Our dealers keep asking for a driverless, laser-guided pallet stacker for small factories and warehouses that can't find drivers for the late shift. It fetches Euro pallets (EN 13698-1, 800 x 1,200 mm) from their short side and sets them on the floor or on stands that are open underneath. Count on 150 trucks a year. Dealers service on site with hand tools, so the battery and the wheels that wear must come out without a crane or a strip-down. If a truck goes dead, someone has to be able to let the load down and push it away.

The rating is 1,200 kg at 600 mm from the fork heel, 1,200 mm of lift at 90 mm/s with the load on, and 1.5 m/s on the straights. It runs on 24 V and has to work 6 hours of mixed duty on one charge. Customers' charging bays have floor contacts that stand 20 mm high. Keep it under 950 mm wide and 2.4 m long over everything, and under 2.2 m high with the forks right up. It should turn within a 1.75 m radius. Many customers run on upper floors, so no more than 1,100 kg empty. It works indoors, on dry level concrete with joints up to 5 mm high, among people on foot, so ISO 3691-4 applies.

You know us: a sheet-metal and welding shop for handling equipment. At this number we won't tool up for mouldings or castings. Our mill takes a plate up to a metre long, but not a welded chassis.

The designer's answer:

**1. What the pallet and the aisle fix**

From the short side, a Euro pallet offers two openings 227 mm wide and 100 mm high, with no board across the floor. The payload weighs 1,200 x 9.81 = 11.8 kN.

- A counterbalanced truck has nothing under the pallet. With 1.2 m of forks, 2.4 m leaves a 1.2 m body. At 1,100 kg it resists with 1,100 x 0.6 = 660 kg m, against 1,200 x 0.6 = 720 kg m of load, so it tips.
- Legs outside the pallet need about 800 + 2 x 100 = 1,000 mm, which is over the width limit.
- Legs inside the forks fit both limits. The price is that pallets with closed bottoms can't be entered.

The forks are 185 wide at 380 centres, with tops at 88 mm when lowered. That leaves 12 mm under the pallet's deck.

**2. Load wheels that fit inside a fork**

The load centre is 670 mm behind the mast, and I put the bogie pivots at 670 too. A payload centred there neither lifts nor loads the drive end, which carries about 6.3 kN.

- The load wheels carry 11.8 + 9.1 - 6.3 = 14.6 kN, or 3.7 kN each on four 85 mm polyurethane wheels rated 550 kg.
- Each pair sits in a rocker, so both wheels bear at a floor joint. A 5 mm step over 110 mm turns the rocker 2.6 degrees; it has about 4.
- The legs are S355 plate, 50 high and 80 wide, growing to 112 at the root. There 7.3 kN x 692 mm / 46,700 mm3 = 108 MPa. At 80 wide it would be 152 MPa.

**3. Raising 1,200 mm under a 2.2 m ceiling**

A cylinder that lifts the forks directly is at least 1,200 long closed and 2,400 open, so it breaks the height limit. I use a 600 mm plunger with a pulley on its head and a leaf chain at 2:1. The head tops out at 1.96 m, and the mast stays single-stage.

- Ram force: 2 x (1,200 + 164 kg of carriage) x 9.81 = 26.8 kN. The 50 mm ram is rated 32 kN.
- Speed: 5.3 L/min on 1,963 mm2 gives 45 mm/s, so 90 mm/s at the forks.
- Chain: 13.4 kN against 75 kN.
- Mast rollers: 11.8 kN x 668 / 341 / 2 = 11.5 kN each, about 12.5 with the carriage's own weight, against 23 kN.

A check valve and a hose-burst valve hold the load. A hand valve lowers it without power.

**4. Forks that are hollow and still stiff**

A solid fork leaves no room for a leg. Each fork is a folded 6 mm S355 channel with two 15 mm spines inside, 126 apart, which straddle the leg. At the heel the spines are 67 deep: 3.53 kN m x 45 mm / 1.89 x 10^6 mm4 = 85 MPa. I estimate 125 MPa at the toes of the heel's weld, so that seam goes right through and its toes are ground. The nose narrows and slopes down, to find a pallet that stands off line.

**5. One wheel that drives and steers**

Two driven wheels steered by their speed difference would put the turning centre at the body end. The load wheels would then have to swivel, and a bogie 195 mm long can't turn between spines 126 apart. One steered drive wheel, 1,280 mm from the bogies and turning 90 degrees each way, turns the truck about the load wheels.

- Traction: rolling at 2% takes 2,130 x 9.81 x 0.02 x 0.115 = 48 N m. The motor's 4.8 N m through 24:1 gives 105 N m after losses. At 3,000 rpm the 230 mm wheel runs 1.5 m/s.
- Steering at standstill: 0.8 x 4.3 kN x 75/4 mm = 65 N m. The 0.64 N m servo through 300:1 gives 150 N m after losses.
- Two sprung casters steady the front corners. Each takes 1.0 to 1.4 kN over 12 mm of travel, so the drive wheel keeps about 3.5 kN in a dip.

**6. Accurate gears in a chassis that can't be milled**

The steering gears need true centres, and welding pulls a chassis. The slewing ring and the gear posts therefore sit on a separate 20 mm drive plate, 784 x 376, milled in one set-up. Twelve M10 screws hold it under six welded ledges.

**7. Energy, and getting it in and out**

The mean draw is about 570 W. Seven hours take 4.0 kWh of a 24 V, 225 Ah battery's 5.4 kWh. A second battery of 198 kg would bring the truck to 1,128 kg, over the limit. The one battery stands across the body on six rollers and leaves through either side. Sprung brushes hang 14 mm above the floor, and the bay's contacts press them in by 6. The cheeks on the legs clear the floor by only 16 mm, so the truck enters its bay body first.

**8. People around it**

One safety scanner looks ahead and one looks back under the raised forks. A switch on the mast limits speed to 0.3 m/s once the forks have risen 350 mm. Nothing watches the flanks, so the controller slows the wheel in turns until no flank moves sideways faster than 0.3 m/s.

**Making**

- Chassis, mast, carriage and brackets: S235 and S355, laser-cut and folded; the 50 mm legs, the 45 mm anchor bar and the 30 mm top tie are flame-cut. Chassis and carriage are MIG welded in jigs. Mast channels are sawn from rolled section.
- Door and hood: 2 mm DC01, folded, with their openings cut in the flat.
- Axles, pins, posts and cylinder parts: turned; the wheel axles, bogie pins and ram are ground too.
- Ring gear and pinion: hobbed and induction-hardened.
- Power plate: aluminium, to spread the heat of the power units.
- Bought: drive unit, slewing ring, servo, casters, mast rollers, chain, power pack, battery, sensors and controllers. Dealers can replace these as units.

**Assembly and service**

1. Weld chassis, legs, mast and arch in one jig; weld the carriage apart; coat both.
2. Bolt on the drive plate, then fit bogies, casters, drive unit and steering.
3. Screw the ram's prop to the mast bulkhead, then lower the carriage into the mast from above. Stand the cylinder in place, hook up the chain and screw on the mast caps.
4. Fit the power pack, hose and electrical plate. The deck's leads pass the partition in gripping entries. The drive unit's six leads hang in a free loop between two clamps, and the carriage's cable runs in an energy chain.
5. Roll in the battery and fit its stops, then hang the door and hood.

For new load wheels, the ram's prop is first unscrewed, over the lowered carriage. The forks go up, the prop is set round the ram from the side, and the forks come down on it. Then the stop screw and pivot pin come out and the bogie lifts from the propped leg. Two screws on the brake release it by hand.

**Check against the brief**

- 1,200 kg at 600 mm: met for one lift, at most 125 MPa in S355. A Euro pallet stops at the pallet switch's flap with its centre about 630 mm from the heel, so the full 1,200 kg there is to be tested. The heel weld misses a million lifts at 1.25 times the load: 156 MPa, where even a butt weld ground flush (class 112) stands 112 x 2^(1/3) = 141 MPa. Its spines need a larger section, then a fatigue test. The chain's anchor bar and the carriage's top tie are loaded at every lift, and a cracked bar drops the load. At 25 and 12 thick they would bear an estimated 220 and 200 MPa, so they are 45 and 30 thick: 220 x (25 / 45)^2 = 68 MPa and 200 x 12 / 30 = 80 MPa. A million lifts at 1.25 times the load bring at most 1.25 x 80 = 100 MPa, and the toe of a fillet weld of class 80 (EN 1993-1-9) stands 80 x 2^(1/3) = 101 MPa. That 1 MPa rests on an estimate, with no safety factor, so the tie's life isn't shown: its notch has to be worked out, and the tie thickened to suit. Both need an overload test, and join the heel's fatigue test. The legs' root welds miss that 101 MPa: 1.25 x 5.9 kN x 692 mm / 46,700 mm3 = 109 MPa. Their toes are ground, which helps, but the legs need a larger section there, then the same fatigue test.
- Lift 1,200 mm: met, 2 x 600. 90 mm/s isn't shown: the pack's rated flow gives just that, so its flow at 26.8 kN / 1,963 mm2 = 137 bar must be confirmed, or the pump enlarged.
- 1.5 m/s: met on straights, body first with the forks low; turns and driving forks first are slower.
- 6 hours: 7 estimated, to be tested.
- Width: met, about 830 of 950 mm over the stop buttons. Length: met, 2.16 of 2.4 m from handle to fork tips.
- Height with forks up: met, 1.96 of 2.2 m. Turning radius: met, 1.57 of 1.75 m.
- Empty mass: about 930 kg estimated, to be weighed.
- 5 mm joints: to be tested at travel speed; missed when starting against one with full load. The two leading load wheels then need 7.3 kN x 0.53 = 3.9 kN, and the drive wheel gives at most 250 / 0.115 = 2.2 kN. So the controller backs off and takes the joint at 0.3 m/s: that brings 2,130 x 0.3^2 / 2 = 96 J, and the climb takes 7.3 kN x 5 mm = 37 J. Whether there is always room to back off must still be asked of the buyer.
- 20 mm contacts: met.
- Pallets and open stands: met, with 185 mm forks in 227 mm openings and legs 85 mm low.
- Service with hand tools: met for the battery, and for the load wheels as whole bogies, since the wheels are pressed between their rockers. The bogies' pins come out only under raised forks, so a steel prop holds the carriage up without oil. It is a 4 mm channel, 200 long, that stands round the ram between gland and head and keeps the forks 400 up. It bears 2 x 164 x 9.81 = 3.2 kN on some 200 mm2, or 16 MPa. The drive wheel comes off by five bolts and each caster by four screws, but only with the body jacked up; to be tested.
- Dead truck: load and brake are released by hand. Pushing it empty takes 930 x 9.81 x 0.02 = 182 N, plus the gears' drag, to be measured. Turning the wheel by hand works against the 300:1 steering gears; to be tested. At standstill it takes 65 N m, so a hand crank with a 12 mm hexagon, for the gearhead's input, must come with the truck: 0.64 x 65 / 150 = 0.28 N m. It isn't in the model yet. It fits only once the servo is unscrewed and lifted off, and the steering must be calibrated again before the truck drives itself.
- ISO 3691-4: to be tested. With the forks low the carriage hides the rear scanner, so guarding the way into a pallet is still to be worked out. The payload adds no grip to the braked wheel: 0.6 x 4.3 kN on 2,130 kg gives 1.2 m/s2, so about 0.9 m to stop from full speed. A raised load stands on a 380 mm track, so it also needs a tilt test.

design.py (build123d, millimetres) builds the pieces and their assembly, and ends with product, the parts list, where each made piece names the folder of its shop programs. Its other words: bodies: what moves as one, the first standing still; joins: how the copies of a body hold; joints: a tree, each at 0 in the pose drawn; stops: copies that meet at the end of a range; loops: pins that close a linkage; couples: gears, screws, belts and cables; rolls: how it runs on the floor; springs: their two ends; cables: drawn only; order: each copy with the way it comes from, and how far; show: about six seconds of the product at work; along: threaded on before the wire is fixed; carries: the load of its use; yearly: how many are made in a year; spec: the ratings, loads, sizes and flows of such a product; drives: what moves each axis; tools: tool points with their payload; unit: two parts of one bought reducer or screw. Part 1 of 5:

FILE: design.py
"""Driverless laser-guided pallet stacker: 1,200 kg at 600 mm, 1,200 mm of lift, 24 V.

x runs across, y from the back of the mast toward the fork tips, z up from the floor.
"""

import functools
from math import acos, asin, atan2, cos, degrees, dist, hypot, pi, radians, sin, tan

from build123d import *


X, Y, Z = Vector(1, 0, 0), Vector(0, 1, 0), Vector(0, 0, 1)
SIDES = (1, -1)  # right, left
CLEAR = {3: 3.4, 4: 4.5, 5: 5.5, 6: 6.6, 8: 9, 10: 11, 12: 13.5, 16: 17.5}  # ISO 273, medium
PITCH = {3: 0.5, 4: 0.7, 5: 0.8, 6: 1, 8: 1.25, 10: 1.5, 12: 1.75, 16: 2, 24: 3}  # ISO 261, coarse
PANEL_HOLE = 22.3  # IEC 60947-5-1 mounting hole

# Body
HALF, FRONT, NOSE, FACET = 400, -830, 235, 27  # half width; front face, its half width, angle of the corner facets
HEM, RIM = 35, 1000  # lower and upper edge of the walls
WALL, WALL_BEND = 5, 8
INSIDE = HALF - WALL
SILL_TOP, RAIL_FOOT = 80, 885
MAST_DEPTH, MAST_FLANGE, MAST_WALL, MAST_FOOT, MAST_TOP = 140, 50, 16, 45, 1700
MAST_TRACK = 109
CHANNEL = MAST_TRACK + 2 * MAST_WALL
BULKHEAD, BULKHEAD_TOP, BULKHEAD_SHOULDER = 6, 1138, (310, 1050)
BAY_BACK, BAY_FRONT = -MAST_DEPTH - BULKHEAD, -420  # battery bay
PARTITION_FACE = BAY_FRONT - BULKHEAD
BAY_FLOOR, DECK_TOP, DECK, BRACKET = 144, 800, 5, 4
GAS_VENTS, GAS_VENT = [(side * x, 779) for side in SIDES for x in (130, 290)], (130, 24)  # 120 cm2 close under the deck
BAY_OPENING = (-403, -163, 142, 754)
SIDE_DOOR, SIDE_DOOR_SHEET = (-428, -100, 122, 774), 3
SIDE_VENTS, SIDE_VENT = [(-264, z) for z in (326, 387, 448)], (170, 22)
SIDE_DOOR_SCREWS = [(y, z) for y in (-390, -186) for z in (132, 764)]

# Front door
SKIN, SKIN_BEND = 2, 2
DOOR_TOP = 903
DOOR_STEP = ((76, 380), (154, 475))  # along the corner facet, height
DOOR_LAP = 20
VENT_START, VENT_HEIGHT = 88, 22
VENTS = ((447, -22), (508, 28), (568, 90))  # height, and how far each runs onto the corner facet
WINDOW = (-226, -112, 96, 294)
LATCH_AT, LATCH_CUTOUT = (36, 825), (21, 84)
LATCH_PIVOT, LATCH_SCREWS, DOOR_RISE = (30, -6), (-28, -4), 16
BAFFLE_GAP, BAFFLE_END, BAFFLE_Z = 18, 96, (432, 590)
HOOK_X = 60

# Hood
HOOD_GAP, HOOD_HEM, HOOD_CREASE, HOOD_TOP = 12, 905, 1016, 1140
HOOD_BACK, HOOD_HEM_BACK = -160, -237
HOOD_RUNS = (190, 170, 118)  # how far the front, corner and side slopes run in
HOOD_OPENS = 55
SCREEN, SCREEN_UP, SCREEN_CUTOUT = (240, 160), 114, (206, 126)
SCREEN_STUDS = [(x, y) for x in (-112, 112) for y in (-72, 72)]
BUTTON_X, BUTTON_UP = -160, (56, 120, 184)
STOP_AT, LAMP_AT = (-634, 40), (-524, 112)  # y, and the way up the side slope
STOP_RING = (60, 1)
SOCKET_AT, CRADLE_AT, CRADLE_SCREWS, PENDANT_TILT, PENDANT_LEAN = (68, 42), (20, 92), (-25, 25), 14, -12
PENDANT_KEYS = ((0, 156), (-24, 147), (24, 147), (-15, 122), (15, 122), (-10, 92))
HANDLE_Z, HANDLE_SPAN = 970, 128
LOCK_AT = (70, 974)
ANTENNA_AT = (-255, -340)
HINGE_X, HINGE_REACH, HINGE_LEAF, HINGE_SCREWS = 190, 6, 42, [(x, 28) for x in (-18, 18)]
HINGE_AXIS = (BAY_BACK - HINGE_REACH, HOOD_TOP - SKIN - HINGE_REACH)
LUG, LUG_REACH, RIB_DROP, HOOD_RIB_Y, STRUT_X = 10, 100, 28, (-620, -175), 245
STRUT_FOOT, STRUT_HEAD = (BAY_BACK - LUG_REACH, 1070), (-552, HOOD_TOP - SKIN - RIB_DROP)  # an arm of 74 shut and 110 open
REST_X = 170

# Arch
EAR, EAR_FRONT, EAR_FOOT, EAR_KNEE, EAR_HOLE = 10, -305, 1500, (-190, 1585), (-255, 1642)
ARCH_BACK, ARCH_SHEET = -156, 8
ARCH_FACE = ARCH_BACK - ARCH_SHEET
ARCH_OPENING, ARCH_GUSSET, ARCH_SHOULDER = (235, 1585), 340, (315, 1748, 1690)
ARCH_SLOT_X, ARCH_SLOT_Z, ARCH_SLOT = 200, 1693, (120, 36)
ROOF_DEPTH = 48
TIE_Z, TIE = 1646, (40, 40, 3)
LASER_BRACKET, LASER_BACK, LASER_Z = 72, -216, 1597
LASER_SCREWS = [(x, z) for x in (-35, 35) for z in (30, 100)]
LASER_WINDOWS = ((20, 34), (84, 96))  # the status lamps and the display in its front
DUCT, DUCT_X, DUCT_Z = (40, 20, 2), 378, (1090, 1495)
CAP, CAP_SCREWS = 10, (MAST_WALL / 2 - MAST_DEPTH, CHANNEL - MAST_WALL / 2 - MAST_DEPTH)
CAP_SCREW_X = HALF - 30

# Legs and load wheels
TRACK = 190  # half the distance between the forks, to suit the EN 13698-1 pallet
LEG_WIDTH, LEG_FOOT, LEG_TOP, LEG_END = 80, 26, 76, 555
LEG_ROOT, LEG_ROOT_Y, LEG_TAPER_END = 112, (-160, 70), 420  # wider where it bends most
LOAD_WHEEL, LOAD_WHEEL_WIDTH, BOGIE_Y, BOGIE_SPAN = 85, 58, 670, 55
LEG_CHEEK, LEG_CHEEK_Y, LEG_CHEEK_FOOT = 12, (440, 795), 16
ROCKER, ROCKER_GAP, AXLE, AXLE_END = 8, 1, 20, 16
ROCKER_IN = LEG_WIDTH / 2 - ROCKER_GAP - ROCKER
ROCKER_STOP, ROCKER_STOP_HOLE, ROCKER_STOP_AT = 12, 16.5, (-29, 10)  # the screw that ends the rocker's swing
ROCKER_BUSH, BOGIE_HEAD, PIN_HEAD, PIN_LOCK = 23, 42, 3, (16, 0)  # the pivot's bush, and the screw that keeps its pin from turning
FOOT_TIE, FOOT_TIE_HALF, FOOT_TIE_BACK = 20, 310, -22
FOOT_TIE_TOP = LEG_TOP + FOOT_TIE
RIB, RIB_HEIGHT = 12, 420

# Carriage and forks, as they stand when lowered
LIFT = 1200
LIFTED = 290
FORK_HEEL, FORK_LENGTH, FORK_WIDTH, FORK_DEPTH, FORK_TOP, FORK_SHEET, FORK_BEND = 70, 1200, 185, 60, 88, 6, 8
FORK_TAPER, FORK_TIP = 290, 38
FORK_NOSE, NOSE_TAPER, NOSE_RAMP, NOSE_ROUND = 120, 12, 5, 15  # length, angles in plan and on top, and the length of its round end
NOSE_Y = FORK_HEEL + FORK_LENGTH - FORK_NOSE
FORK_WINDOW = (68, 195)
FORK_UNDER = FORK_TOP - FORK_SHEET
TIP_Y, TIP_SENSOR_Z = NOSE_Y + 90, 61
CARRIAGE_SHEET, CARRIAGE_BEND, CARRIAGE_FRONT, CARRIAGE_Z = 8, 12, 12, (15, 595)
CARRIAGE_FACE = FORK_HEEL - CARRIAGE_SHEET
CARRIAGE_CLEAR = FORK_TOP - FORK_DEPTH  # the plate's lower edge between the forks
SPINE, SPINE_IN, SPINE_FRONT, SPINE_TOP, SPINE_END = 15, 63, -13, 560, 1120
HEEL_FOOT, HEEL_TAPER = CARRIAGE_Z[0], (170, 400)  # the spines are deeper at the heel, where the forks bend most
ROLLER, ROLLER_BORE, ROLLER_WIDTH, ROLLER_Y = 107.7, 45, 31, CHANNEL / 2 - MAST_DEPTH
ROLLER_SHIM, ROLLER_PLAY, OVERRUN = 1, 0.5, 6  # the shims set the side play; the ram stops this far before the rollers meet the caps
SIDE_ROLLER, SIDE_ROLLER_WIDTH, SIDE_ROLLER_Z, ROLLER_COVER, ROLLER_SCREWS = 24, 14, 21.5, (22, 30), ((17.5, 0), (-17.5, 0))
ROLLER_Z = (MAST_FOOT + ROLLER / 2, MAST_TOP - LIFT - ROLLER / 2 - OVERRUN)
ROLLER_LEAN = (MAST_TRACK - ROLLER) / 2  # the forks stand level with the lower rollers on the front track, and the upper ones on the rear
ROLLER_X = HALF - MAST_WALL - ROLLER_PLAY - SIDE_ROLLER_Z - SIDE_ROLLER / 2
ROLLER_CHEEK, ROLLER_CHEEK_X, STUD, STUD_COLLAR = 20, 322, 60, 71
ANCHOR_BAR, ANCHOR_BAR_Z, TOP_TIE, GUSSET = 45, FORK_UNDER - 12, 30, 12
TIE_NOTCH = (80, 24, 50)  # half the width, the depth and the corner radius of the top tie's notch
FLAP_AXIS, FLAP, FLAP_SHEET, FLAP_TAIL, FLAP_SEAT = (FORK_HEEL + HINGE_REACH, 330), (140, 225), 3, 50, 73
FLAP_TILT = degrees(asin(HINGE_REACH / HINGE_LEAF))  # until its tail meets the fixed leaf
FLAP_SPRING_Z = FLAP_AXIS[1] - FLAP_SEAT + 1
CONDUIT, CONDUIT_WALL, CONDUIT_Z = 8, 1, 54  # for the tip sensor's lead, between the inner spine and the fork's web
CONDUIT_X = TRACK - SPINE_IN - SPINE - CONDUIT / 2
CARRIAGE_BUSH, CARRIAGE_HOLE, CARRIAGE_CLIP_Z = 12, (85, 25), 250
VANE_X, VANE_REACH, VANE_Z, VANE_GAP = FLAP[0] / 2 + 7, 57, (-205, -168), 1.5  # the flap's vane, which passes its switch side on
VANE_SLOT, FLAP_SWITCH = (VANE_X - 7, VANE_X + 4, 116, 168), (38, 140)
JUNCTION_AT = (-65, 420)
TAB, TAB_HEIGHT, CHAIN_TAB, SWITCH_TAB, FLAP_TAB, FLAP_TAB_X = 6, 40, 112, 118, 40, 57
TRAILING, TRAILING_BEND, TRAILING_Y, TRAILING_SCREWS = 22, 75, -50, (-15, 15)  # the carriage's energy chain
TRAILING_X = [TAB + TRAILING / 2 - (TRACK - SPINE_IN - SPINE) - run for run in (2 * TRAILING_BEND, 0)]  # its fixed and its moving end
TRAILING_Z, TRAILING_LOOP_Z = (1020, 440), 400
MAST_SWITCH, MAST_SWITCH_X, SWITCH_GAP = (-32, 400), 300, 2  # it sees the roller cheek up to 350 of lift

# Lift cylinder, as it stands when retracted
RAM_Y, RAM, STROKE, RAISED = -60, 50, LIFT / 2, LIFTED / 2
BARREL, BARREL_BORE = 70, 60
BASE_HEIGHT, BASE_PIN, PORT_Z = 44, 30, 22
PORT, PORT_PITCH, PORT_CORE = 16.66, 1.337, 15  # ISO 228 G3/8
PORT_SEAT, PORT_DEPTHS, OIL_HOLE = 26, (3, 18, 40.5), 10  # the depths of seat, thread and drill
PORT_SEAL = (17.3, 23.8, 2)  # bonded seal on the ISO 1179-1 spot face
GLAND_TOP, GLAND, GLAND_HEAD, GLAND_THREAD, GLAND_SCREW = 1181, 84, 30, 68, 30
COLLAR_LENGTH, COLLAR_SOCKET, SPANNER_CIRCLE, SPANNER_PIN, GUIDE_HOLE = 72, 20, 70, 6, 6
REGISTER = 69.5  # the collar's seat on the barrel
ORING_BORE, BLEED_Z, BLEED_SEAT = (68.4, 4), 29, (14, 1)  # diameter and depth of the O-ring's bore and of the bleed screw's seat
COLLAR_FOOT = GLAND_TOP - GLAND_HEAD - COLLAR_LENGTH
BARREL_Z = (FOOT_TIE_TOP + BASE_HEIGHT, COLLAR_FOOT + COLLAR_SOCKET)
RAM_THREAD, RAM_SCREW, RAM_NECK, GUIDE_LENGTH = 24, 28, 40, 50
GUIDE_BREAK = 0.2  # the guide's upper edge is only broken, as its rim is the ram's stop
RAM_OUT, HEAD_NOTCH = 5, 44  # the retracted head stands on its cheeks, clear of the wiper's lip
RAM_LENGTH = STROKE + GLAND_HEAD + GLAND_SCREW + RAM_OUT
SEAL_GROOVE, WIPER_GROOVE, ORING_GROOVE = (60, 12, 20), (58, 2, 7), (64.4, 30, 33.2)  # diameter, from, to below the gland's top
WIPER_LAND, GLAND_BORE, GLAND_BUSH = 55.5, 50.5, (55, 29, 59)  # ISO 6195 type A housing; the ram runs in the bush alone
HEAD_HALF, HEAD_DROP, HEAD_CHEEK, HEAD_BLOCK = 74, 105, 15, (45, 80, 35)
PULLEY_Z, PULLEY_PIN, PULLEY_PIN_HEAD = GLAND_TOP + HEAD_DROP, 25, 33
PULLEY_TREAD, PULLEY_RIM, PULLEY_WIDTH, PULLEY_GROOVE, PULLEY_BEARING = 106, 122, 40, 30, (47, 30)
GUARD_SCREW_Z = (-80, 0)
CHAIN_PITCH, CHAIN_HEIGHT, CHAIN_LEAF, CHAIN_PIN = 19.05, 18, 3.3, 7.9  # ISO 4347 BL634
CHAIN_REACH = (PULLEY_TREAD + CHAIN_HEIGHT) / 2
YOKE, YOKE_Z, YOKE_HALF, SADDLE_SCREWS, SADDLE_FACE = 20, 930, 68, 54, 9
ANCHOR_EYE, FIXED_LINKS, CARRIED_LINKS = 55, 14, 26
ANCHOR_END, ANCHOR_PIN, ANCHOR_PIN_Z, ANCHOR_NUT, LOCK_NUT = -36, 4, -27, 14.8, 8  # end and pin from the underside of the anchor's seat
HEIGHT_ENCODER, HEIGHT_WIRE = (105, -80), (105, -48)
PROP, PROP_AT, PROP_SCREWS = (70, 200), (180, 560), (70, 150)  # width and length; its place on the bulkhead, and its screws above its foot

# Drive and steering
DRIVE_Y, WHEEL, WHEEL_WIDTH, WHEEL_STUDS = -610, 230, 75, 80
DRIVE_PLATE, DRIVE_PLATE_TOP, DRIVE_PLATE_FRONT, DRIVE_HOLE = 20, 290, -805, 222
DRIVE_PLATE_GAP, LEDGE, LEDGE_SCREWS = 3, (100, 42, 15), [(x, 23) for x in (-28, 28)]
SIDE_LEDGE_Y, REAR_LEDGE_X = (-670, -490), 150
SLEW, SLEW_SEAT, SLEW_TRACK, SLEW_BORE, SLEW_RECESS, SLEW_HEIGHT = 300, 300.1, 232, 160, 3, 34
SLEW_CIRCLE, GEAR_CIRCLE = 268, 190
NECK_TOP = DRIVE_PLATE_TOP + 2
GEAR_Z, GEAR_WIDTH, MODULE, GEAR_TEETH, PINION_TEETH, BACKLASH = NECK_TOP + SLEW_HEIGHT, 25, 3, 100, 20, 0.2
GEAR_TOP = GEAR_Z + GEAR_WIDTH
PINION_ANGLE, PINION_WIDTH, PINION_HUB, PINION_BORE, KEY, KEYWAY = 36, 28, (40, 10), 20, 6, 2.8
STEER_RANGE, STEER_STOP, STOP_ARM, STOP_ARM_SCREWS, STOP_RADIUS = 90, 93, (30, 10, 102, 190), (114, 134), 175
POST, POST_HEIGHT, STEER_PLATE, GEARHEAD_PILOT, GEARHEAD_CIRCLE = 30, 75, 10, 70, 100
POST_SEAT, POST_SEAT_DEPTH = 16, 3.5
STEER_PLATE_Z = DRIVE_PLATE_TOP + POST_HEIGHT
HOME_SWITCH = (70, 112)
HELICAL_RATIO, BEVEL_RATIO, LAYSHAFT_X, GEARHEAD_RATIO = 4, 6, 90, 60
MOTOR, MOTOR_LENGTH, BRAKE_HEIGHT, MOTOR_PILOT = 156, 200, 42, (110, 3.5)
BRAKE_TAP, RELEASE_SCREWS, BRAKE_PLUG, ENCODER_PLUG = 20, [(side * 54, 0) for side in SIDES], (72, 26), (41, 20)  # the plugs by radius and height
PLUG_PLANE = Plane.XZ.rotated((0, 0, 45))  # both plugs point to the front right
CASTER_X, CASTER_Y, CASTER_WHEEL, CASTER_TRAIL = 290, -640, 115, 35
CASTER_SCREWS = [(x, y) for x in (-52, 52) for y in (-40, 40)]
CASTER_TRAVEL, CASTER_POT, CASTER_STOP, CASTER_SPRING = 12, 150, 168, (178, 258)  # the heights of the pot's foot, its stop and the spring's seats
HOSE_HOLE, LOOM_HOLE, WIDE_BUSH = (-212, -535), (330, -480), 36

# Units and electrics
SCANNER_X, SCANNER_BACK, SCANNER_Z = (WINDOW[0] + WINDOW[1]) / 2, -780, 120
SCANNER_SCREWS, SCANNER_FOOT_SCREWS = [(x, z) for x in (-36, 36) for z in (75, 125)], [(x, 30) for x in (-35, 35)]
REAR_SCANNER_AT = (-108, 140)
PACK_X, PACK_Z, PACK_MOUNT, PACK_HAT, PACK_SCREWS = -295, 570, 15, 38, (-25, 25)
PACK_AXIS, PACK_FLANGE_SCREWS = 64, [(x, y) for x in (-48, 48) for y in (-51, 51)]
PACK_MOUNTS, LOWERING_KNOB = [(x, z) for x in (-76, 76) for z in (-45, 45)], (28, -29)
BATTERY, BATTERY_Y, BATTERY_STOP_SCREWS = (645, 196, 570), (BAY_FRONT + BAY_BACK) / 2, [(32, y) for y in (-50, 50)]
BATTERY_POLE, BATTERY_PLAY, BATTERY_STOP = (282, 61), 3, 102
POLE_TOP, POLE_TAP, POLE_FUSE = BATTERY[2] - 22, 16, (28, 52, 18, 8)  # the fuse by its width, reach, height and foot
BED_ROLLER, BED_SPINDLE, BED_X, BED_Z = 30, 10, range(-300, 301, 120), BAY_FLOOR + 17
BATTERY_Z, BED_HALF = BED_Z + BED_ROLLER / 2, BATTERY[1] / 2 + BATTERY_PLAY
BATTERY_GUIDE, GUIDE_FLARE, UPPER_GUIDE_Z = (335, 56), (45, 12), 690  # half its straight length and its height; the run and rise of each lead-in
POWER_PLATE, POWER_SHEET = (-190, 380, 640, 955), 8
POWER_PLATE_SCREWS = [(x, z) for x in (-175, 365) for z in (655, 940)]
POWER_FACE = PARTITION_FACE - POWER_SHEET
CONTACTORS = ("first contactor", "second contactor", "pump contactor")
POWER_UNITS = {  # middle (x, z), width, height, depth
    "controller": ((40, 880), 180, 140, 70), "amplifier": ((265, 730), 130, 90, 45), "converter": ((265, 890), 160, 98, 40),
    **{name: (middle, 70, 60, 60) for name, middle in zip(CONTACTORS, ((-120, 870), (-120, 790), (-120, 705)))},
    "fuse box": ((40, 720), 120, 60, 40), "charge fuse": ((-115, 925), 100, 36, 40), "charge diode": ((150, 720), 80, 60, 40)}
DECK_UNITS = {  # middle (x, y), width, length, height
    "computer": ((-112, -285), 220, 140, 60), "safety controller": ((140, -250), 160, 96, 110), "battery plug": ((-290, -340), 100, 84, 40),
    "buzzer": ((325, -350), 70, 50, 40), "key relay": ((325, -260), 90, 50, 35)}
UNIT_FOOT, TERMINAL = 5, 14
SAFETY_PLUGS = ("buttons", "pendant", "laser", "rear scanner", "mast switch", "computer", "left stop", "right stop", "controller", "supply",
    "front scanner", "steering encoder", "contactors", "traction encoder", "brake")
TERMINALS = {  # studs and plugs on each unit's face
    "controller": {"B-": (-56, 45), "B+": (-56, 0), "U": (-28, -45), "V": (0, -45), "W": (28, -45), "coils": (0, 45), "safety": (28, 45), "bus": (56, 45),
        "amplifier": (56, 0), "key": (28, 0), "motor sensor": (56, -45)},
    "amplifier": {"+": (-35, 25), "motor": (-35, -25), "encoder": (0, -25), "bus": (35, 25), "-": (0, 25)},
    "converter": {"+": (-45, -25), "out": (0, 25), "-": (45, 25)},
    **{name: {"upper": (-12, 19), "lower": (12, -19), "coil": (0, 0)} for name in CONTACTORS},
    "charge fuse": {"battery": (-24, 0), "diode": (24, 0)}, "charge diode": {"cathode": (-14, 16), "anode": (14, -16)},
    "fuse box": {"control in": (-30, 14), "control out": (30, 14), "steering in": (-30, -14), "steering out": (30, -14)},
    "computer": dict(zip(("laser", "screen", "height", "safety", "antenna", "service", "board", "bus"), ((x, y) for y in (45, -45) for x in (-75, -25, 25, 75)))),
    "safety controller": dict(zip(SAFETY_PLUGS, ((x, y) for y in (32, 0, -32) for x in range(-52, 53, 26)))),
    "battery plug": {"battery +": (-20, 25), "battery -": (20, 25), "+": (-20, -25), "-": (20, -25)}, "buzzer": {"plug": (0, 0)},
    "key relay": {"key": (-20, 12), "-": (20, 12), "in": (-20, -12), "out": (0, -12)}}
BOARD_AT, BOARD, BOARD_STANDOFF = (60, -374), (110, 70, 1.6), 10
BOARD_HOLES = [(x, y) for x in (-50, 50) for y in (-30, 30)]
BOARD_PLUGS = {"bus": (-36, 26), "carriage": (-15, 26), "left lamp": (6, 26), "right lamp": (22, 26), "buzzer": (38, 26), "home switch": (0, -26),
    "floor lights": (26, -26)}
LEAD_HOLE, LEAD_SLOT, LEAD_SPACING, CHARGE_HOLE = (-290, -215), (120, 60), 40, (70, 108)
HOSE, HOSE_BEND, HOSE_Z, HOSE_CORNERS, HOSE_END = 15, 90, FOOT_TIE_TOP + PORT_Z, (-363, -237), 48  # EN 857 2SC, DN 8
CABLE_BUSH = 20
CABLE_WAYS = {"carriage": (TRAILING_X[0], 1085), "height": (HEIGHT_ENCODER[0], DECK_TOP + 40), "rear scanner": (REAR_SCANNER_AT[0], DECK_TOP + 40),
    "mast switch": (MAST_SWITCH_X - 55, DECK_TOP + 40)}
COLLECTOR_X, COLLECTOR_SCREWS, BRUSH_X, BRUSH_Z = -88, [(x, 100) for x in (-32, 32)], 22, 14  # in the free lane between the drive tyre and the left leg
STRAP_AT, CLIP_X, CLIP_RISE = (100, 60), 222, 7
MAST_CLIPS = {"rear scanner": (400, 560, 720), "height": (280, 500, 720), "mast switch": (500, 720)}  # their heights on the back of the bulkhead
SCANNER_RUN, LIGHT_RUN_Y, WALL_CLIP_Z = (-700, 955), LOOM_HOLE[1], (500, 680, 860)  # leads along the left and the right wall
ENCODER_RUN, CHARGE_RUN, CHARGE_CLIP_X = (-178, 800), (-67, 662), (20, 240)  # leads along the power plate
ENTRY_Z, ENTRY_PITCH, ENTRY_SLOT, ENTRY_FOOT = 978, 20, 22, 8
ENTRIES = {  # the ways through the partition: the middle of each, and its leads from left to right
    "left": (-120, {"battery +": 10, "battery -": 10, "second contactor": 5, "first contactor": 5, "steering encoder": 6, "front scanner": 7}),
    "right": (180, {"safety": 5, "bus": 5, "brake": 5, "traction encoder": 6, "home switch": 4, "controller key": 4, "key supply": 4, "converter +": 4,
        "control supply": 6, "converter -": 4, "floor lights": 4})}
CLAMP, CLAMP_RISE, CLAMP_TAP, CLAMP_END = 20, 11, 12, 7  # a loom clamp's section, the height of its leads, its threads and their distance from its ends
DRIVE_LOOM, DRIVE_CLAMP = {"U": (-35, 9), "V": (-21, 9), "W": (-7, 9), "motor sensor": (13, 5), "brake": (24, 5), "traction encoder": (35, 6)}, 110  # place, diameter
HOOD_LOOM, HOOD_CLAMP = {name: (12 * k - 54, d) for k, (name, d) in enumerate({
    "antenna": 4, "left lamp": 4, "left stop": 5, "reset": 4, "start": 4, "key": 4, "screen": 6, "pendant": 6, "right stop": 5, "right lamp": 4}.items())}, 140
LOOM_ARM_AT, LOOM_ARM, LOOM_ARM_SCREWS = (61, 802), (48, 180, 85), [(x, -33) for x in (-40, 40)]  # the arm's foot, its reach and the height of its clamp
MOTOR_BRACKET, DRIVE_LOOP = (56, 58, 25), (-780, 975, 70)  # reach, height of the clamp and half its neck; the loop's front, top and bend
HOOD_CLAMP_Z, HOOD_CLAMP_Y, HOOD_LOOP = 1010, (-330, -505), (1015, 1085, 58)  # the loop's foot, top and width


def polar(radius, angle):
    return radius * cos(radians(angle)), radius * sin(radians(angle))


def ring(circle, count, start=0):
    """Even places on a pitch circle."""
    return [polar(circle / 2, start + 360 * k / count) for k in range(count)]


PINION_AT = polar(MODULE * (GEAR_TEETH + PINION_TEETH) / 2, PINION_ANGLE)
STOP_POST = polar(STOP_RADIUS, STEER_STOP - 90 + degrees(asin((STOP_ARM[0] + POST) / 2 / STOP_RADIUS)))
PLATE_POSTS = [STOP_POST, (225, 150), (75, 165)]
ENCODER_AT, ENCODER_POSTS = (-PINION_AT[0], PINION_AT[1]), [(-x, y) for x, y in PLATE_POSTS[::2]]
POSTS = PLATE_POSTS + ENCODER_POSTS
SLEW_SCREWS, GEAR_SCREWS, MOTOR_SCREWS = ring(SLEW_CIRCLE, 8, 22.5), ring(GEAR_CIRCLE, 8, 22.5), ring(GEAR_CIRCLE, 4, 45)


# ---------------------------------------------------------------- planes and features that many pieces use

def plan(front, corner=None, side=None):
    """The two right-hand corners of the body's plan, with its front, facet and side moved out by so much."""
    corner, side = front if corner is None else corner, front if side is None else side
    s, c = sin(radians(FACET)), cos(radians(FACET))
    return (NOSE + (corner - front * c) / s, FRONT - front), (HALF + side, FRONT + ((HALF + side - NOSE) * s - corner) / c)


def facet(side=1, out=0):
    """The plane of a corner facet: its origin at the nose on the floor, y up, z outward."""
    s, c = sin(radians(FACET)), cos(radians(FACET))
    return Plane((side * NOSE, FRONT, 0), (c, side * s, 0), (side * s, -c, 0)).offset(out)


def on_facet(along, out=0, side=1):
    point = facet(side, out).from_local_coords((side * along, 0))
    return point.X, point.Y


def both_sides(points):
    """A right-hand run of points, and its mirror image back again."""
    return [*points, *((-x, y) for x, y in reversed(points))]


def folded(points, sheet, bend):
    """The section of a folded sheet that lies to the left of a line through the points; bend is the inside radius."""
    line = [Vector(*p) for p in points]
    ways = [(b - a).normalized() for a, b in zip(line, line[1:])]
    left = [Z.cross(w) for w in ways]
    other = [p + (a + b) * (sheet / (1 + a.dot(b))) for p, a, b in zip(line, [left[0], *left], [*left, left[-1]])]
    section = Face(Wire.make_polygon([*line, *reversed(other)]))
    for k, (a, b) in enumerate(zip(ways, ways[1:]), 1):
        outer, inner = (line[k], other[k]) if a.cross(b).Z > 0 else (other[k], line[k])
        for corner, radius in ((outer, bend + sheet), (inner, bend)):
            section = section.fillet_2d(radius, [section.vertices().sort_by_distance(corner)[0]])
    return section


def outline(points):
    return Face(Wire.make_polygon([Vector(*p) for p in points]))


def panel(x0, x1, y0, y1, radius=0, mode=Mode.ADD):
    """A rectangle by its edges, in the open sketch."""
    with Locations(((x0 + x1) / 2, (y0 + y1) / 2)):
        if radius:
            RectangleRounded(abs(x1 - x0), abs(y1 - y0), radius, mode=mode)
        else:
            Rectangle(abs(x1 - x0), abs(y1 - y0), mode=mode)


def holes(d, places):
    """Round holes in the open sketch."""
    with Locations(*places):
        Circle(d / 2, mode=Mode.SUBTRACT)


def block(x0, x1, y0, y1, z0, z1, mode=Mode.ADD):
    """A box by its faces, in the open part."""
    with Locations(((x0 + x1) / 2, (y0 + y1) / 2, (z0 + z1) / 2)):
        Box(abs(x1 - x0), abs(y1 - y0), abs(z1 - z0), mode=mode)


def boss(d, start, end, at=(0, 0), plane=Plane.XY, mode=Mode.ADD):
    """A cylinder square to a plane, in the open part."""
    with Locations(plane * Pos(*at, (start + end) / 2)):
        Cylinder(d / 2, abs(end - start), mode=mode)


def bore(d, start, end, at=(0, 0), plane=Plane.XY):
    boss(d, start, end, at, plane, Mode.SUBTRACT)


def turned(profile, plane=Plane.XY, mode=Mode.ADD):
    """Revolves (diameter, height) points about the plane's normal, in the open part."""
    revolve(plane * outline([(d / 2, 0, z) for d, z in profile]), Axis(plane.origin, plane.z_dir), mode=mode)


def blind_thread(size, at, along, depth):
    """A tapped blind hole, drilled three pitches deeper."""
    core, foot = size - PITCH[size], depth + 3 * PITCH[size]
    turned([(0, 0), (size, 0), (size, depth), (core, depth), (core, foot), (0, foot + 0.3 * core)], Plane(at, z_dir=along), Mode.SUBTRACT)


def facing(point, way):
    """The place of a screw, nut or knob whose z points that way."""
    return Location(Plane(point, z_dir=way))


def gear_section(teeth):
    """Involute teeth of 20 degrees, the first on +x."""
    pitch = MODULE * teeth / 2
    base, root, tip = pitch * cos(radians(20)), pitch - 1.25 * MODULE, pitch + MODULE
    involute = lambda r: tan(acos(base / r)) - acos(base / r)
    half = lambda r: degrees((pi * MODULE / 2 - BACKLASH) / (2 * pitch) + involute(pitch) - involute(max(r, base)))
    start = max(base, root)
    radii = [start + (tip - start) * k / 4 for k in range(5)]
    edges = []
    for k in range(teeth):
        middle, step = 360 * k / teeth, 360 / teeth
        for way in SIDES:
            edges.append(Edge.make_spline([Vector(*polar(r, middle + way * half(r))) for r in radii]))
            if start > root:
                edges.append(Edge.make_line(polar(root, middle + way * half(start)), polar(start, middle + way * half(start))))
        edges.append(Edge.make_three_point_arc(*(polar(tip, middle + way * half(tip)) for way in (-1, 0, 1))))
        edges.append(Edge.make_three_point_arc(*(polar(root, middle + a) for a in (half(start), step / 2, step - half(start)))))
    return Face(Wire(edges))


def unit_screws(middle, width, length, _):
    """The four screw places in the foot of a control unit."""
    return [(middle[0] + a * (width / 2 - 7), middle[1] + b * (length / 2 - 7)) for a in SIDES for b in SIDES]


# ---------------------------------------------------------------- chassis: laser-cut and folded plate, MIG welded

def make_side_wall(side=1):
    """Side and corner facet in one fold; the battery goes through its opening."""
    (low, z0), (high, z1) = [(along - DOOR_LAP, z) for along, z in DOOR_STEP]
    with BuildPart() as wall:
        extrude(Pos(Z=HEM) * folded([on_facet(low), plan(0)[1], (HALF, -MAST_DEPTH)], WALL, WALL_BEND), RIM - HEM, dir=Z)
        with BuildSketch(facet()):
            Polygon((low, z0), (high, z1), (high, RIM), (low, RIM), align=None)
        extrude(amount=2 * WALL, both=True, mode=Mode.SUBTRACT)
        with BuildSketch(Plane.YZ.offset(HALF)):
            panel(*BAY_OPENING, 8)
            with Locations(*SIDE_DOOR_SCREWS):
                Circle(5 / 2)
        extrude(amount=-WALL, mode=Mode.SUBTRACT)
        if side < 0:
            mirror(about=Plane.YZ, mode=Mode.REPLACE)
    return wall.part


def make_right_wall():
    return make_side_wall(1)


def make_left_wall():
    return make_side_wall(-1)


def front_section(along, out, sheet, bend):
    return folded([on_facet(along, out, -1), *both_sides([plan(out)[0]])[::-1], on_facet(along, out)], sheet, bend)


def make_sill():
    with BuildPart() as sill:
        extrude(front_section(DOOR_STEP[0][0] - DOOR_LAP, 0, WALL, WALL_BEND), SILL_TOP - HEM, dir=Z)
    return sill.part


def make_front_rail():
    """Ties the walls above the door; the hood lock's hook swings in its notch, and under the tongue there."""
    along, z = LOCK_AT[0], LOCK_AT[1] - RAIL_FOOT
    with BuildPart() as rail:
        extrude(front_section(DOOR_STEP[1][0] - DOOR_LAP, 0, WALL, WALL_BEND), RIM - RAIL_FOOT, dir=Z)
        with BuildSketch(facet()):
            panel(along - 34, along + 14, z - 34, RIM - RAIL_FOOT + 5, 3)
            panel(along - 4, along + 20, z - 19, z - 10, 2, Mode.SUBTRACT)
        extrude(amount=2 * WALL, both=True, mode=Mode.SUBTRACT)
    return rail.part


def leg_notches():
    for side in SIDES:
        panel(side * TRACK - LEG_ROOT / 2 - 1, side * TRACK + LEG_ROOT / 2 + 1, 0, LEG_TOP, mode=Mode.SUBTRACT)


def rear_scanner_screws():
    return [(REAR_SCANNER_AT[0] + x, REAR_SCANNER_AT[1] + z) for x, z in SCANNER_SCREWS]


def clamp_screws(length):
    return [side * (length / 2 - CLAMP_END) for side in SIDES]


def make_mast_bulkhead():
    with BuildPart() as bulkhead:
        with BuildSketch(Plane.XZ):
            Polygon(*both_sides([(INSIDE, HEM), (INSIDE, BULKHEAD_SHOULDER[1]), (BULKHEAD_SHOULDER[0], BULKHEAD_TOP)]), align=None)
            leg_notches()
            holes(WIDE_BUSH, [(0, HOSE_Z)])
            holes(CABLE_BUSH, CABLE_WAYS.values())
            holes(6, [(PROP_AT[0], PROP_AT[1] + z) for z in PROP_SCREWS])
            holes(CLEAR[5], rear_scanner_screws() + [(x, HOOD_CLAMP_Z) for x in clamp_screws(HOOD_CLAMP)])
            with Locations(*GAS_VENTS):
                SlotOverall(*GAS_VENT, mode=Mode.SUBTRACT)
            holes(CLEAR[5], [(side * HINGE_X + x, HINGE_AXIS[1] - y) for side in SIDES for x, y in HINGE_SCREWS])
        extrude(amount=BULKHEAD)
    return bulkhead.part


def entry_screws(name):
    middle, leads = ENTRIES[name]
    return [(middle + side * (len(leads) + 1) * ENTRY_PITCH / 2, ENTRY_Z) for side in SIDES]


def entry_ways(name):
    """Each lead's place across the truck, and its diameter."""
    middle, leads = ENTRIES[name]
    return {lead: (middle + (k - (len(leads) - 1) / 2) * ENTRY_PITCH, d) for k, (lead, d) in enumerate(leads.items())}


def make_partition():
    """The front wall of the battery bay; it carries the power plate and the hydraulic pack. All leads from the deck pass in its two cable entries."""
    with BuildPart() as partition:
        with BuildSketch(Plane.XZ):
            panel(-INSIDE, INSIDE, HEM, RIM)
            holes(WIDE_BUSH, [(HOSE_HOLE[0], HOSE_Z), CHARGE_HOLE])
            holes(6, [*((PACK_X + x, PACK_Z + z) for x, z in PACK_MOUNTS), *((COLLECTOR_X + x, z) for x, z in COLLECTOR_SCREWS), *POWER_PLATE_SCREWS, STRAP_AT])
            for name, (middle, leads) in ENTRIES.items():
                with Locations((middle, ENTRY_Z)):
                    RectangleRounded(len(leads) * ENTRY_PITCH, ENTRY_SLOT, 4, mode=Mode.SUBTRACT)
                holes(5, entry_screws(name))
        extrude(amount=BULKHEAD)
    return partition.part


def battery_stop_screws():
    return [(side * (BATTERY[0] / 2 + x), BATTERY_Y + y) for side in SIDES for x, y in BATTERY_STOP_SCREWS]


def make_bay_floor():
    with BuildPart() as floor:
        with BuildSketch():
            panel(-INSIDE, INSIDE, BAY_FRONT, BAY_BACK)
            holes(6, battery_stop_screws())
        extrude(amount=-BULKHEAD)
    return floor.part


def make_deck():
    """Roofs the battery bay and carries the controls."""
    with BuildPart() as deck:
        with BuildSketch():
            panel(-INSIDE, INSIDE, BAY_FRONT, BAY_BACK)
            with Locations(LEAD_HOLE):
                SlotOverall(*LEAD_SLOT, mode=Mode.SUBTRACT)
            holes(5, [p for unit in DECK_UNITS.values() for p in unit_screws(*unit)])
            holes(3, [(BOARD_AT[0] + x, BOARD_AT[1] + y) for x, y in BOARD_HOLES])
        extrude(amount=-DECK)
    return deck.part


def caster_screws():
    return [(side * CASTER_X + x, CASTER_Y - DRIVE_Y + y) for side in SIDES for x, y in CASTER_SCREWS]


def scanner_foot_screws():
    return [(SCANNER_X + x, SCANNER_BACK - DRIVE_Y + y) for x, y in SCANNER_FOOT_SCREWS]


def ledge_places():
    """Two on each side wall, and two on the partition."""
    return [*(Pos(side * INSIDE, y, DRIVE_PLATE_TOP) * Rot(Z=90 * side) for side in SIDES for y in SIDE_LEDGE_Y),
            *(Pos(side * REAR_LEDGE_X, PARTITION_FACE, DRIVE_PLATE_TOP) * Rot(Z=180) for side in SIDES)]


def ledge_screws():
    points = [(ledge * Pos(*place)).position for ledge in ledge_places() for place in LEDGE_SCREWS]
    return [(point.X, point.Y - DRIVE_Y) for point in points]


def make_drive_ledge():
    """The chassis rests on the drive plate by six of these. They are screwed to the jig's master plate while they are welded, on top and at their ends."""
    length, width, thickness = LEDGE
    with BuildPart() as ledge:
        with BuildSketch() as top:
            panel(-length / 2, length / 2, 0, width)
            fillet(top.vertices().group_by(Axis.Y)[-1], 8)
            holes(CLEAR[10], LEDGE_SCREWS)
        extrude(amount=thickness)
    return ledge.part


def make_drive_plate():
    """Machined on its own and bolted under the ledges, so that no weld pulls the seats that set the steering's mesh.
    Its origin is on the steering axis, in its top face."""
    front, back, corner = DRIVE_PLATE_FRONT - DRIVE_Y, PARTITION_FACE - DRIVE_PLATE_GAP - DRIVE_Y, plan(-WALL)[1][1] + 15 - DRIVE_Y
    half = INSIDE - DRIVE_PLATE_GAP
    with BuildPart() as plate:
        with BuildSketch():
            Polygon(*both_sides([(NOSE, front), (half, corner), (half, back)]), align=None)
            panel(SCANNER_X - 80, SCANNER_X + 70, front - 30, SCANNER_BACK - DRIVE_Y + 10, 10, Mode.SUBTRACT)
            holes(DRIVE_HOLE, [(0, 0)])
            holes(WIDE_BUSH, [(x, y - DRIVE_Y) for x, y in (HOSE_HOLE, LOOM_HOLE)])
            holes(10, SLEW_SCREWS + POSTS + ledge_screws())
            holes(CLEAR[10], caster_screws())
            holes(6, scanner_foot_screws())
        extrude(amount=-DRIVE_PLATE)
        bore(SLEW_SEAT, -SLEW_RECESS, 0)
        chamfer(plate.edges().filter_by(GeomType.CIRCLE).group_by(SortBy.RADIUS)[-1].sort_by(Axis.Z)[-1], 0.5)
        for place in POSTS:
            bore(POST_SEAT, -POST_SEAT_DEPTH, 0, place)
    return plate.part


def make_leg():
    """Flame-cut; the toes of its welds to the foot tie are ground. Its origin is on its underside, at the back of the mast."""
    with BuildPart() as leg:
        with BuildSketch() as top:
            Polygon(*both_sides([(LEG_WIDTH / 2, BAY_FRONT), *((LEG_ROOT / 2, y) for y in LEG_ROOT_Y), (LEG_WIDTH / 2, LEG_TAPER_END), (LEG_WIDTH / 2, LEG_END)]),
                align=None)
        extrude(top.sketch, LEG_TOP - LEG_FOOT)
    return leg.part


def make_leg_cheek():
    """Its origin is on the rocker's pivot."""
    foot, top, (start, tip) = LEG_CHEEK_FOOT - LOAD_WHEEL / 2, LEG_TOP - LOAD_WHEEL / 2, [y - BOGIE_Y for y in LEG_CHEEK_Y]
    with BuildPart() as cheek:
        with BuildSketch(Plane.YZ) as side:
            Polygon((start, foot + 18), (LEG_END - BOGIE_Y + 20, foot), (tip - 30, foot), (tip, -8), (tip, 14), (tip - 40, top), (start + 60, top),
                (start, top - 8), align=None)
            fillet(side.vertices().group_by(Axis.X)[-1], 10)
            holes(AXLE, [(0, 0)])
            holes(ROCKER_STOP, [ROCKER_STOP_AT])
            holes(5, [PIN_LOCK])
        extrude(amount=LEG_CHEEK / 2, both=True)
    return cheek.part


def height_encoder_screws():
    return [(HEIGHT_ENCODER[0] + x, HEIGHT_ENCODER[1]) for x in (-42, 42)]


def make_foot_tie():
    """Lies across the legs; the cylinder stands in its hole."""
    with BuildPart() as tie:
        with BuildSketch():
            Polygon(*both_sides([(FOOT_TIE_HALF, -MAST_DEPTH), (FOOT_TIE_HALF, FOOT_TIE_BACK - 40), (FOOT_TIE_HALF - 60, FOOT_TIE_BACK)]), align=None)
            holes(BASE_PIN + 0.5, [(0, RAM_Y)])
            holes(6, height_encoder_screws())
        extrude(amount=FOOT_TIE)
    return tie.part


def make_rib():
    depth = MAST_DEPTH + FOOT_TIE_BACK - 12
    with BuildPart() as rib:
        with BuildSketch(Plane.YZ):
            Polygon((12, 0), (depth, 0), (depth, 30), (20, RIB_HEIGHT), (0, RIB_HEIGHT), (0, 12), align=None)
        extrude(amount=RIB / 2, both=True)
    return rib.part


def make_yoke():
    """Steadies the barrel and takes the fixed end of the chain; its origin is on the cylinder's axis."""
    with BuildPart() as yoke:
        with BuildSketch():
            panel(-YOKE_HALF, YOKE_HALF, -MAST_DEPTH - RAM_Y, -4)
            holes(BARREL, [(0, 0)])
            holes(CLEAR[16], [(0, -CHAIN_REACH)])
        extrude(amount=YOKE)
        for side in SIDES:
            blind_thread(8, (side * SADDLE_SCREWS, -4, YOKE / 2), -Y, 18)
    return yoke.part


def make_saddle():
    """Clamps the barrel in the yoke, with 1 mm left between them."""
    with BuildPart() as saddle:
        with BuildSketch():
            Circle(BARREL / 2 + 10)
            panel(-YOKE_HALF, YOKE_HALF, -3, SADDLE_FACE)
            holes(BARREL, [(0, 0)])
            panel(-BARREL / 2, BARREL / 2, -3, 0, mode=Mode.SUBTRACT)
            panel(-YOKE_HALF, YOKE_HALF, -BARREL, -3, mode=Mode.SUBTRACT)
            panel(-YOKE_HALF, YOKE_HALF, BARREL / 2 + 6, BARREL, mode=Mode.SUBTRACT)  # the anchor bar passes here
        extrude(amount=YOKE)
        for side in SIDES:
            bore(CLEAR[8], -SADDLE_FACE, 3, (side * SADDLE_SCREWS, YOKE / 2), Plane.XZ)
    return saddle.part


def make_upright():
    """Rolled mast channel; its origin is in the middle of its back, at the foot."""
    height = MAST_TOP - MAST_FOOT
    with BuildPart() as upright:
        with BuildSketch():
            panel(-CHANNEL / 2, CHANNEL / 2, 0, MAST_FLANGE)
            panel(-MAST_TRACK / 2, MAST_TRACK / 2, MAST_WALL, MAST_FLANGE, mode=Mode.SUBTRACT)
        extrude(amount=height)
        for y in CAP_SCREWS:
            blind_thread(8, (y - ROLLER_Y, HALF - CAP_SCREW_X, height), -Z, 18)
    return upright.part


def make_mast_foot():
    """Welded under each upright; it stops the lower roller."""
    with BuildPart() as foot:
        with BuildSketch():
            panel(-CHANNEL / 2, CHANNEL / 2, 0, MAST_FLANGE, 3)
        extrude(amount=CAP)
    return foot.part


def make_mast_cap():
    """Screwed on once the carriage is in; it stops the upper roller."""
    with BuildPart() as cap:
        add(make_mast_foot())
        for y in CAP_SCREWS:
            bore(CLEAR[8], 0, CAP, (y - ROLLER_Y, HALF - CAP_SCREW_X))
    return cap.part


def make_cable_duct():
    with BuildPart() as duct:
        with BuildSketch():
            RectangleRounded(*DUCT[:2], 2 * DUCT[2])
            RectangleRounded(DUCT[0] - 2 * DUCT[2], DUCT[1] - 2 * DUCT[2], DUCT[2], mode=Mode.SUBTRACT)
        extrude(amount=DUCT_Z[1] - DUCT_Z[0])
    return duct.part


def make_strut_lug():
    """Its origin is on the gas spring's pin."""
    with BuildPart() as lug:
        with BuildSketch(Plane.YZ) as side:
            Polygon((-14, -13), (14, -13), (45, LUG_REACH), (-45, LUG_REACH), align=None)
            fillet(side.vertices().group_by(Axis.Y)[0], 10)
            holes(8, [(0, 0)])
        extrude(amount=LUG)
    return lug.part


def make_battery_stop():
    with BuildPart() as stop:
        extrude(Plane.XZ * folded([(0, BATTERY_STOP), (0, 0), (52, 0)], BRACKET, BRACKET), 75, dir=Y, both=True)
        with BuildSketch():
            with Locations(*BATTERY_STOP_SCREWS):
                SlotCenterToCenter(6, CLEAR[6])
        extrude(amount=BRACKET, mode=Mode.SUBTRACT)
    return stop.part


def make_battery_guide():
    """One side of the roller bed; it leads the battery in, and keeps its foot when the truck brakes. Its origin is on the floor, in its inner face."""
    (half, height), (run, rise) = BATTERY_GUIDE, GUIDE_FLARE
    with BuildPart() as guide:
        extrude(folded(both_sides([(-half - run, rise), (-half, 0)]), WALL, WALL), height, dir=Z)
        with BuildSketch(Plane.XZ):
            with Locations(*((x, height) for x in BED_X)):
                SlotOverall(2 * (BAY_FLOOR + height - BED_Z) + BED_SPINDLE, BED_SPINDLE + 0.5, rotation=90)
        extrude(amount=-WALL, mode=Mode.SUBTRACT)
    return guide.part


def make_upper_guide():
    """Keeps the battery from tipping. Its origin is on the wall of the bay."""
    (half, _), (run, rise), depth = BATTERY_GUIDE, GUIDE_FLARE, BAY_BACK - BATTERY_Y - BED_HALF
    with BuildPart() as guide:
        with BuildSketch():
            Polygon(*both_sides([(half + run, 0), (half + run, depth - rise), (half, depth)]), align=None)
        extrude(amount=TAB)
    return guide.part


def tab(length, d, places):
    """A welded tab, in the open part; its origin is in the middle of its root."""
    with BuildSketch(Plane.YZ) as side:
        panel(0, length, -TAB_HEIGHT / 2, TAB_HEIGHT / 2)
        fillet(side.vertices().group_by(Axis.X)[-1], 5)
        holes(d, [(y, 0) for y in places])
    extrude(side.sketch, TAB / 2, both=True)


def make_chain_tab():
    """Carries one end of the energy chain."""
    with BuildPart() as part:
        tab(CHAIN_TAB, 5, [MAST_DEPTH + TRAILING_Y + y for y in TRAILING_SCREWS])
    return part.part


def make_switch_tab():
    with BuildPart() as part:
        tab(SWITCH_TAB, 12, [MAST_DEPTH + MAST_SWITCH[0]])
    return part.part


def make_flap_tab():
    """Holds the pallet switch beside the flap's vane."""
    with BuildPart() as part:
        tab(FLAP_TAB, 12, [CARRIAGE_FACE - FLAP_SWITCH[0]])
    return part.part


def make_side_door():
    with BuildPart() as door:
        with BuildSketch(Plane.YZ):
            panel(*SIDE_DOOR, 10)
            with Locations(*SIDE_VENTS):
                SlotOverall(*SIDE_VENT, mode=Mode.SUBTRACT)
            holes(CLEAR[5], SIDE_DOOR_SCREWS)
        extrude(amount=SIDE_DOOR_SHEET)
    return door.part


# ---------------------------------------------------------------- arch

def make_arch_ear(side=1):
    """Side plate of the arch, with the lifting eye; it is welded to its upright while the jig holds the mast to gauge."""
    with BuildPart() as ear:
        with BuildSketch(Plane.YZ) as plate:
            Polygon((0, EAR_FOOT), (0, MAST_TOP), (ARCH_BACK, MAST_TOP), (EAR_FRONT, ARCH_SHOULDER[2] - 6), (EAR_FRONT, EAR_KNEE[1]), (EAR_KNEE[0], EAR_FOOT), align=None)
            fillet(plate.vertices().group_by(Axis.X)[0], 15)
            holes(46, [EAR_HOLE])
        extrude(amount=EAR)
        if side < 0:
            mirror(about=Plane.YZ, mode=Mode.REPLACE)
    return ear.part


def make_right_ear():
    return make_arch_ear(1)


def make_left_ear():
    return make_arch_ear(-1)

def make_arch_plate():
    shoulder, top, edge = ARCH_SHOULDER
    with BuildPart() as plate:
        with BuildSketch(Plane.XZ):
            Polygon(*both_sides([ARCH_OPENING, (ARCH_GUSSET, EAR_FOOT), (HALF, EAR_FOOT), (HALF, edge), (shoulder, top)]), align=None)
            with Locations(*((side * ARCH_SLOT_X, ARCH_SLOT_Z) for side in SIDES)):
                RectangleRounded(*ARCH_SLOT, 10, mode=Mode.SUBTRACT)
            panel(-52, 52, LASER_Z + 16, LASER_Z + 116, 10, Mode.SUBTRACT)  # for the key of the laser's screws
        extrude(amount=ARCH_SHEET)
    return plate.part


def make_arch_roof():
    """Covers one shoulder of the arch; the same strip serves both sides."""
    shoulder, top, edge = ARCH_SHOULDER
    end = HALF - 4
    with BuildPart() as roof:
        extrude(Plane.XZ * folded([(end, top + (edge - top) * (end - shoulder) / (HALF - shoulder)), (shoulder, top), (LASER_BRACKET, top)], WALL, WALL_BEND),
            ROOF_DEPTH / 2, dir=Y, both=True)
    return roof.part


def make_arch_tie():
    depth, height, wall = TIE
    with BuildPart() as tie:
        with BuildSketch(Plane.YZ):
            RectangleRounded(depth, height, 2 * wall)
            RectangleRounded(depth - 2 * wall, height - 2 * wall, wall, mode=Mode.SUBTRACT)
        extrude(amount=HALF - LASER_BRACKET)
    return tie.part


def make_laser_bracket():
    """Its origin is at the foot of the laser's back."""
    depth = ARCH_FACE - LASER_BACK
    with BuildPart() as bracket:
        extrude(Pos(Z=-5) * folded(both_sides([(-LASER_BRACKET, depth), (-LASER_BRACKET, 0)]), WALL, WALL), ARCH_SHOULDER[1] - LASER_Z + 5, dir=Z)
        for place in LASER_SCREWS:
            bore(CLEAR[6], -WALL, 0, place, Plane.XZ)
    return bracket.part


# ---------------------------------------------------------------- front door and hood

def make_front_door():
    (low, z0), (high, z1) = DOOR_STEP
    with BuildPart() as door:
        extrude(Pos(Z=HEM) * front_section(high, SKIN, SKIN, SKIN_BEND), DOOR_TOP - HEM, dir=Z)
        for side in SIDES:
            with BuildSketch(facet(side)):
                add(outline([(side * along, z) for along, z in ((low, HEM), (high, HEM), (high, z1), (low, z0))]))
                with Locations((side * LATCH_AT[0], LATCH_AT[1])):
                    RectangleRounded(*LATCH_CUTOUT, 2)
                for z, end in VENTS[1:]:
                    with Locations((side * (end - 20) / 2, z)):
                        SlotOverall(end + 20, VENT_HEIGHT)
            extrude(amount=10, both=True, mode=Mode.SUBTRACT)
        with BuildSketch(Plane.XZ.offset(-FRONT)):
            panel(*WINDOW, 4)
            for side in SIDES:
                for z, end in VENTS:
                    reach = NOSE + min(end, 14)
                    with Locations((side * (VENT_START + reach) / 2, z)):
                        SlotOverall(reach - VENT_START, VENT_HEIGHT)
        extrude(amount=10, both=True, mode=Mode.SUBTRACT)
    return door.part


def make_door_baffle():
    """Stands behind the vents, and keeps fingers and splashes out."""
    nose = plan(-BAFFLE_GAP)[0]
    with BuildPart() as baffle:
        extrude(folded(both_sides([on_facet(BAFFLE_END), on_facet(BAFFLE_END, -BAFFLE_GAP), nose]), SKIN, SKIN_BEND), BAFFLE_Z[1] - BAFFLE_Z[0], dir=Z)
    return baffle.part


def make_door_hook():
    """Hangs the door on the sill."""
    with BuildPart() as hook:
        with BuildSketch(Plane.YZ):
            Polygon((0, 0), (WALL + 1, 0), (WALL + 1, -8), (WALL + 4, -14), (18, -14), (18, 10), (6, 30), (0, 30), align=None)
        extrude(amount=WALL / 2, both=True)
    return hook.part


@functools.cache
def hood_facets():
    """The hood's outer faces by name: the face that each is folded from, and its corners, anticlockwise from outside."""
    level = lambda corners, z: [Vector(x, y, z) for x, y in both_sides([(-x, y) for x, y in corners])]
    rim = lambda corners, back: [(corners[1][0], back), *reversed(corners)]
    top = level(rim(plan(*(HOOD_GAP - run for run in HOOD_RUNS)), HOOD_BACK), HOOD_TOP)
    crease, hem = level(rim(plan(HOOD_GAP), HOOD_BACK), HOOD_CREASE), level(rim(plan(HOOD_GAP), HOOD_HEM_BACK), HOOD_HEM)
    facets = {"top": (None, top)}
    for k, name in enumerate(("left", "left corner", "front", "right corner", "right")):
        facets[name] = ("top", [crease[k], crease[k + 1], top[k + 1], top[k]])
        facets[name + " skirt"] = (name, [hem[k], hem[k + 1], crease[k + 1], crease[k]])
    return facets


def hood_plane(name):
    """A facet's plane: its origin in the middle of its lower edge, y up the slope, z outward."""
    a, b, c = hood_facets()[name][1][:3]
    return Plane((a + b) / 2, b - a, (b - a).cross(c - b))


def on_side_slope(side, y, up):
    plane = hood_plane("right" if side > 0 else "left")
    return Location(plane) * Pos(side * (y - plane.origin.Y), up)


def hood_flat(name):
    """A facet's flat part: drawn back from each fold by the bend, and from each seam to leave a weld gap."""
    facets, plane = hood_facets(), hood_plane(name)
    parent, corners = facets[name]
    edges = []
    for a, b in zip(corners, corners[1:] + corners[:1]):
        back = 0
        for other, (its_parent, its_corners) in facets.items():
            if other != name and a in its_corners and b in its_corners:
                turn = tan(radians(plane.z_dir.get_angle(hood_plane(other).z_dir)) / 2)
                back = (SKIN + SKIN_BEND) * turn if other == parent or its_parent == name else SKIN * turn + 0.15
        inward = plane.z_dir.cross(b - a).normalized()
        edges.append((a + inward * back, (b - a).normalized(), inward))
    return [p + way * ((q - p).dot(inward) / way.dot(inward)) for (p, way, _), (q, _, inward) in zip(edges[-1:] + edges[:-1], edges)]


def cradle_place():
    return Location(hood_plane("right corner")) * Pos(*CRADLE_AT) * Rot(Z=PENDANT_LEAN)


def hood_fittings():
    """Where the 22 mm controls sit."""
    front = Location(hood_plane("front"))
    return {"button": [front * Pos(BUTTON_X, up) for up in BUTTON_UP], "stop": [on_side_slope(side, *STOP_AT) for side in SIDES],
            "lamp": [on_side_slope(side, *LAMP_AT) for side in SIDES], "socket": [Location(hood_plane("right corner")) * Pos(*SOCKET_AT)],
            "antenna": [Pos(*ANTENNA_AT, HOOD_TOP)], "lock": [Location(facet(1, HOOD_GAP)) * Pos(*LOCK_AT)]}


def hood_clamp_screws():
    return [(x, y) for y in HOOD_CLAMP_Y for x in clamp_screws(HOOD_CLAMP)]


def make_hood():
    """One blank, folded ten times; the seams are welded and ground."""
    with BuildPart() as hood:
        for name, (parent, _) in hood_facets().items():
            plane, flat = hood_plane(name), hood_flat(name)
            extrude(outline(flat), SKIN, dir=-plane.z_dir)
            if parent:
                way, above = plane.x_dir, hood_plane(parent).z_dir
                centre = flat[3] - plane.z_dir * (SKIN + SKIN_BEND)
                ends = sorted((p - centre).dot(way) for p in hood_flat(parent) if abs((p - centre - way * (p - centre).dot(way)).length - SKIN - SKIN_BEND) < 0.01)
                a, b = flat[3] + way * (max(0, ends[0]) + 1), flat[3] + way * (min((flat[2] - flat[3]).length, ends[-1]) - 1)
                revolve(outline([a, b, b - plane.z_dir * SKIN, a - plane.z_dir * SKIN]), Axis(centre, -way), plane.z_dir.get_angle(above))
        for place in sum(hood_fittings().values(), []):
            bore(PANEL_HOLE, -2 * SKIN, SKIN, plane=Plane(place))
        with BuildSketch(hood_plane("front")):
            with Locations((0, SCREEN_UP)):
                RectangleRounded(*SCREEN_CUTOUT, 3)
                with Locations(*SCREEN_STUDS):
                    Circle(CLEAR[4] / 2)
        extrude(amount=-SKIN, mode=Mode.SUBTRACT)
        for up in CRADLE_SCREWS:
            bore(CLEAR[5], -SKIN, 0, (0, up), Plane(cradle_place()))
        for place in hood_clamp_screws():
            bore(CLEAR[5], HOOD_TOP - SKIN, HOOD_TOP, place)
        for side in SIDES:
            bore(CLEAR[6], -SKIN, 0, (side * HANDLE_SPAN / 2, HANDLE_Z - HOOD_HEM), hood_plane("front skirt"))
            for x, y in HINGE_SCREWS:
                bore(CLEAR[5], HOOD_TOP - SKIN, HOOD_TOP, (side * HINGE_X + x, HINGE_AXIS[0] - y))
    return hood.part


def make_hood_rest():
    with BuildPart() as rest:
        with BuildSketch() as top:
            Polygon((-25, 0), (25, 0), (15, 20), (-15, 20), align=None)
            fillet(top.vertices().group_by(Axis.Y)[-1], 4)
        extrude(amount=BRACKET)
    return rest.part


def make_hood_rib():
    """Spreads the gas spring's push along the hood's top; its origin is on the spring's pin."""
    front, back = [y - STRUT_HEAD[0] for y in HOOD_RIB_Y]
    with BuildPart() as rib:
        with BuildSketch(Plane.YZ):
            Polygon((front, RIB_DROP), (front, RIB_DROP - 12), (-20, -13), (20, -13), (back, RIB_DROP - 12), (back, RIB_DROP), align=None)
            holes(8, [(0, 0)])
        extrude(amount=LUG)
    return rib.part
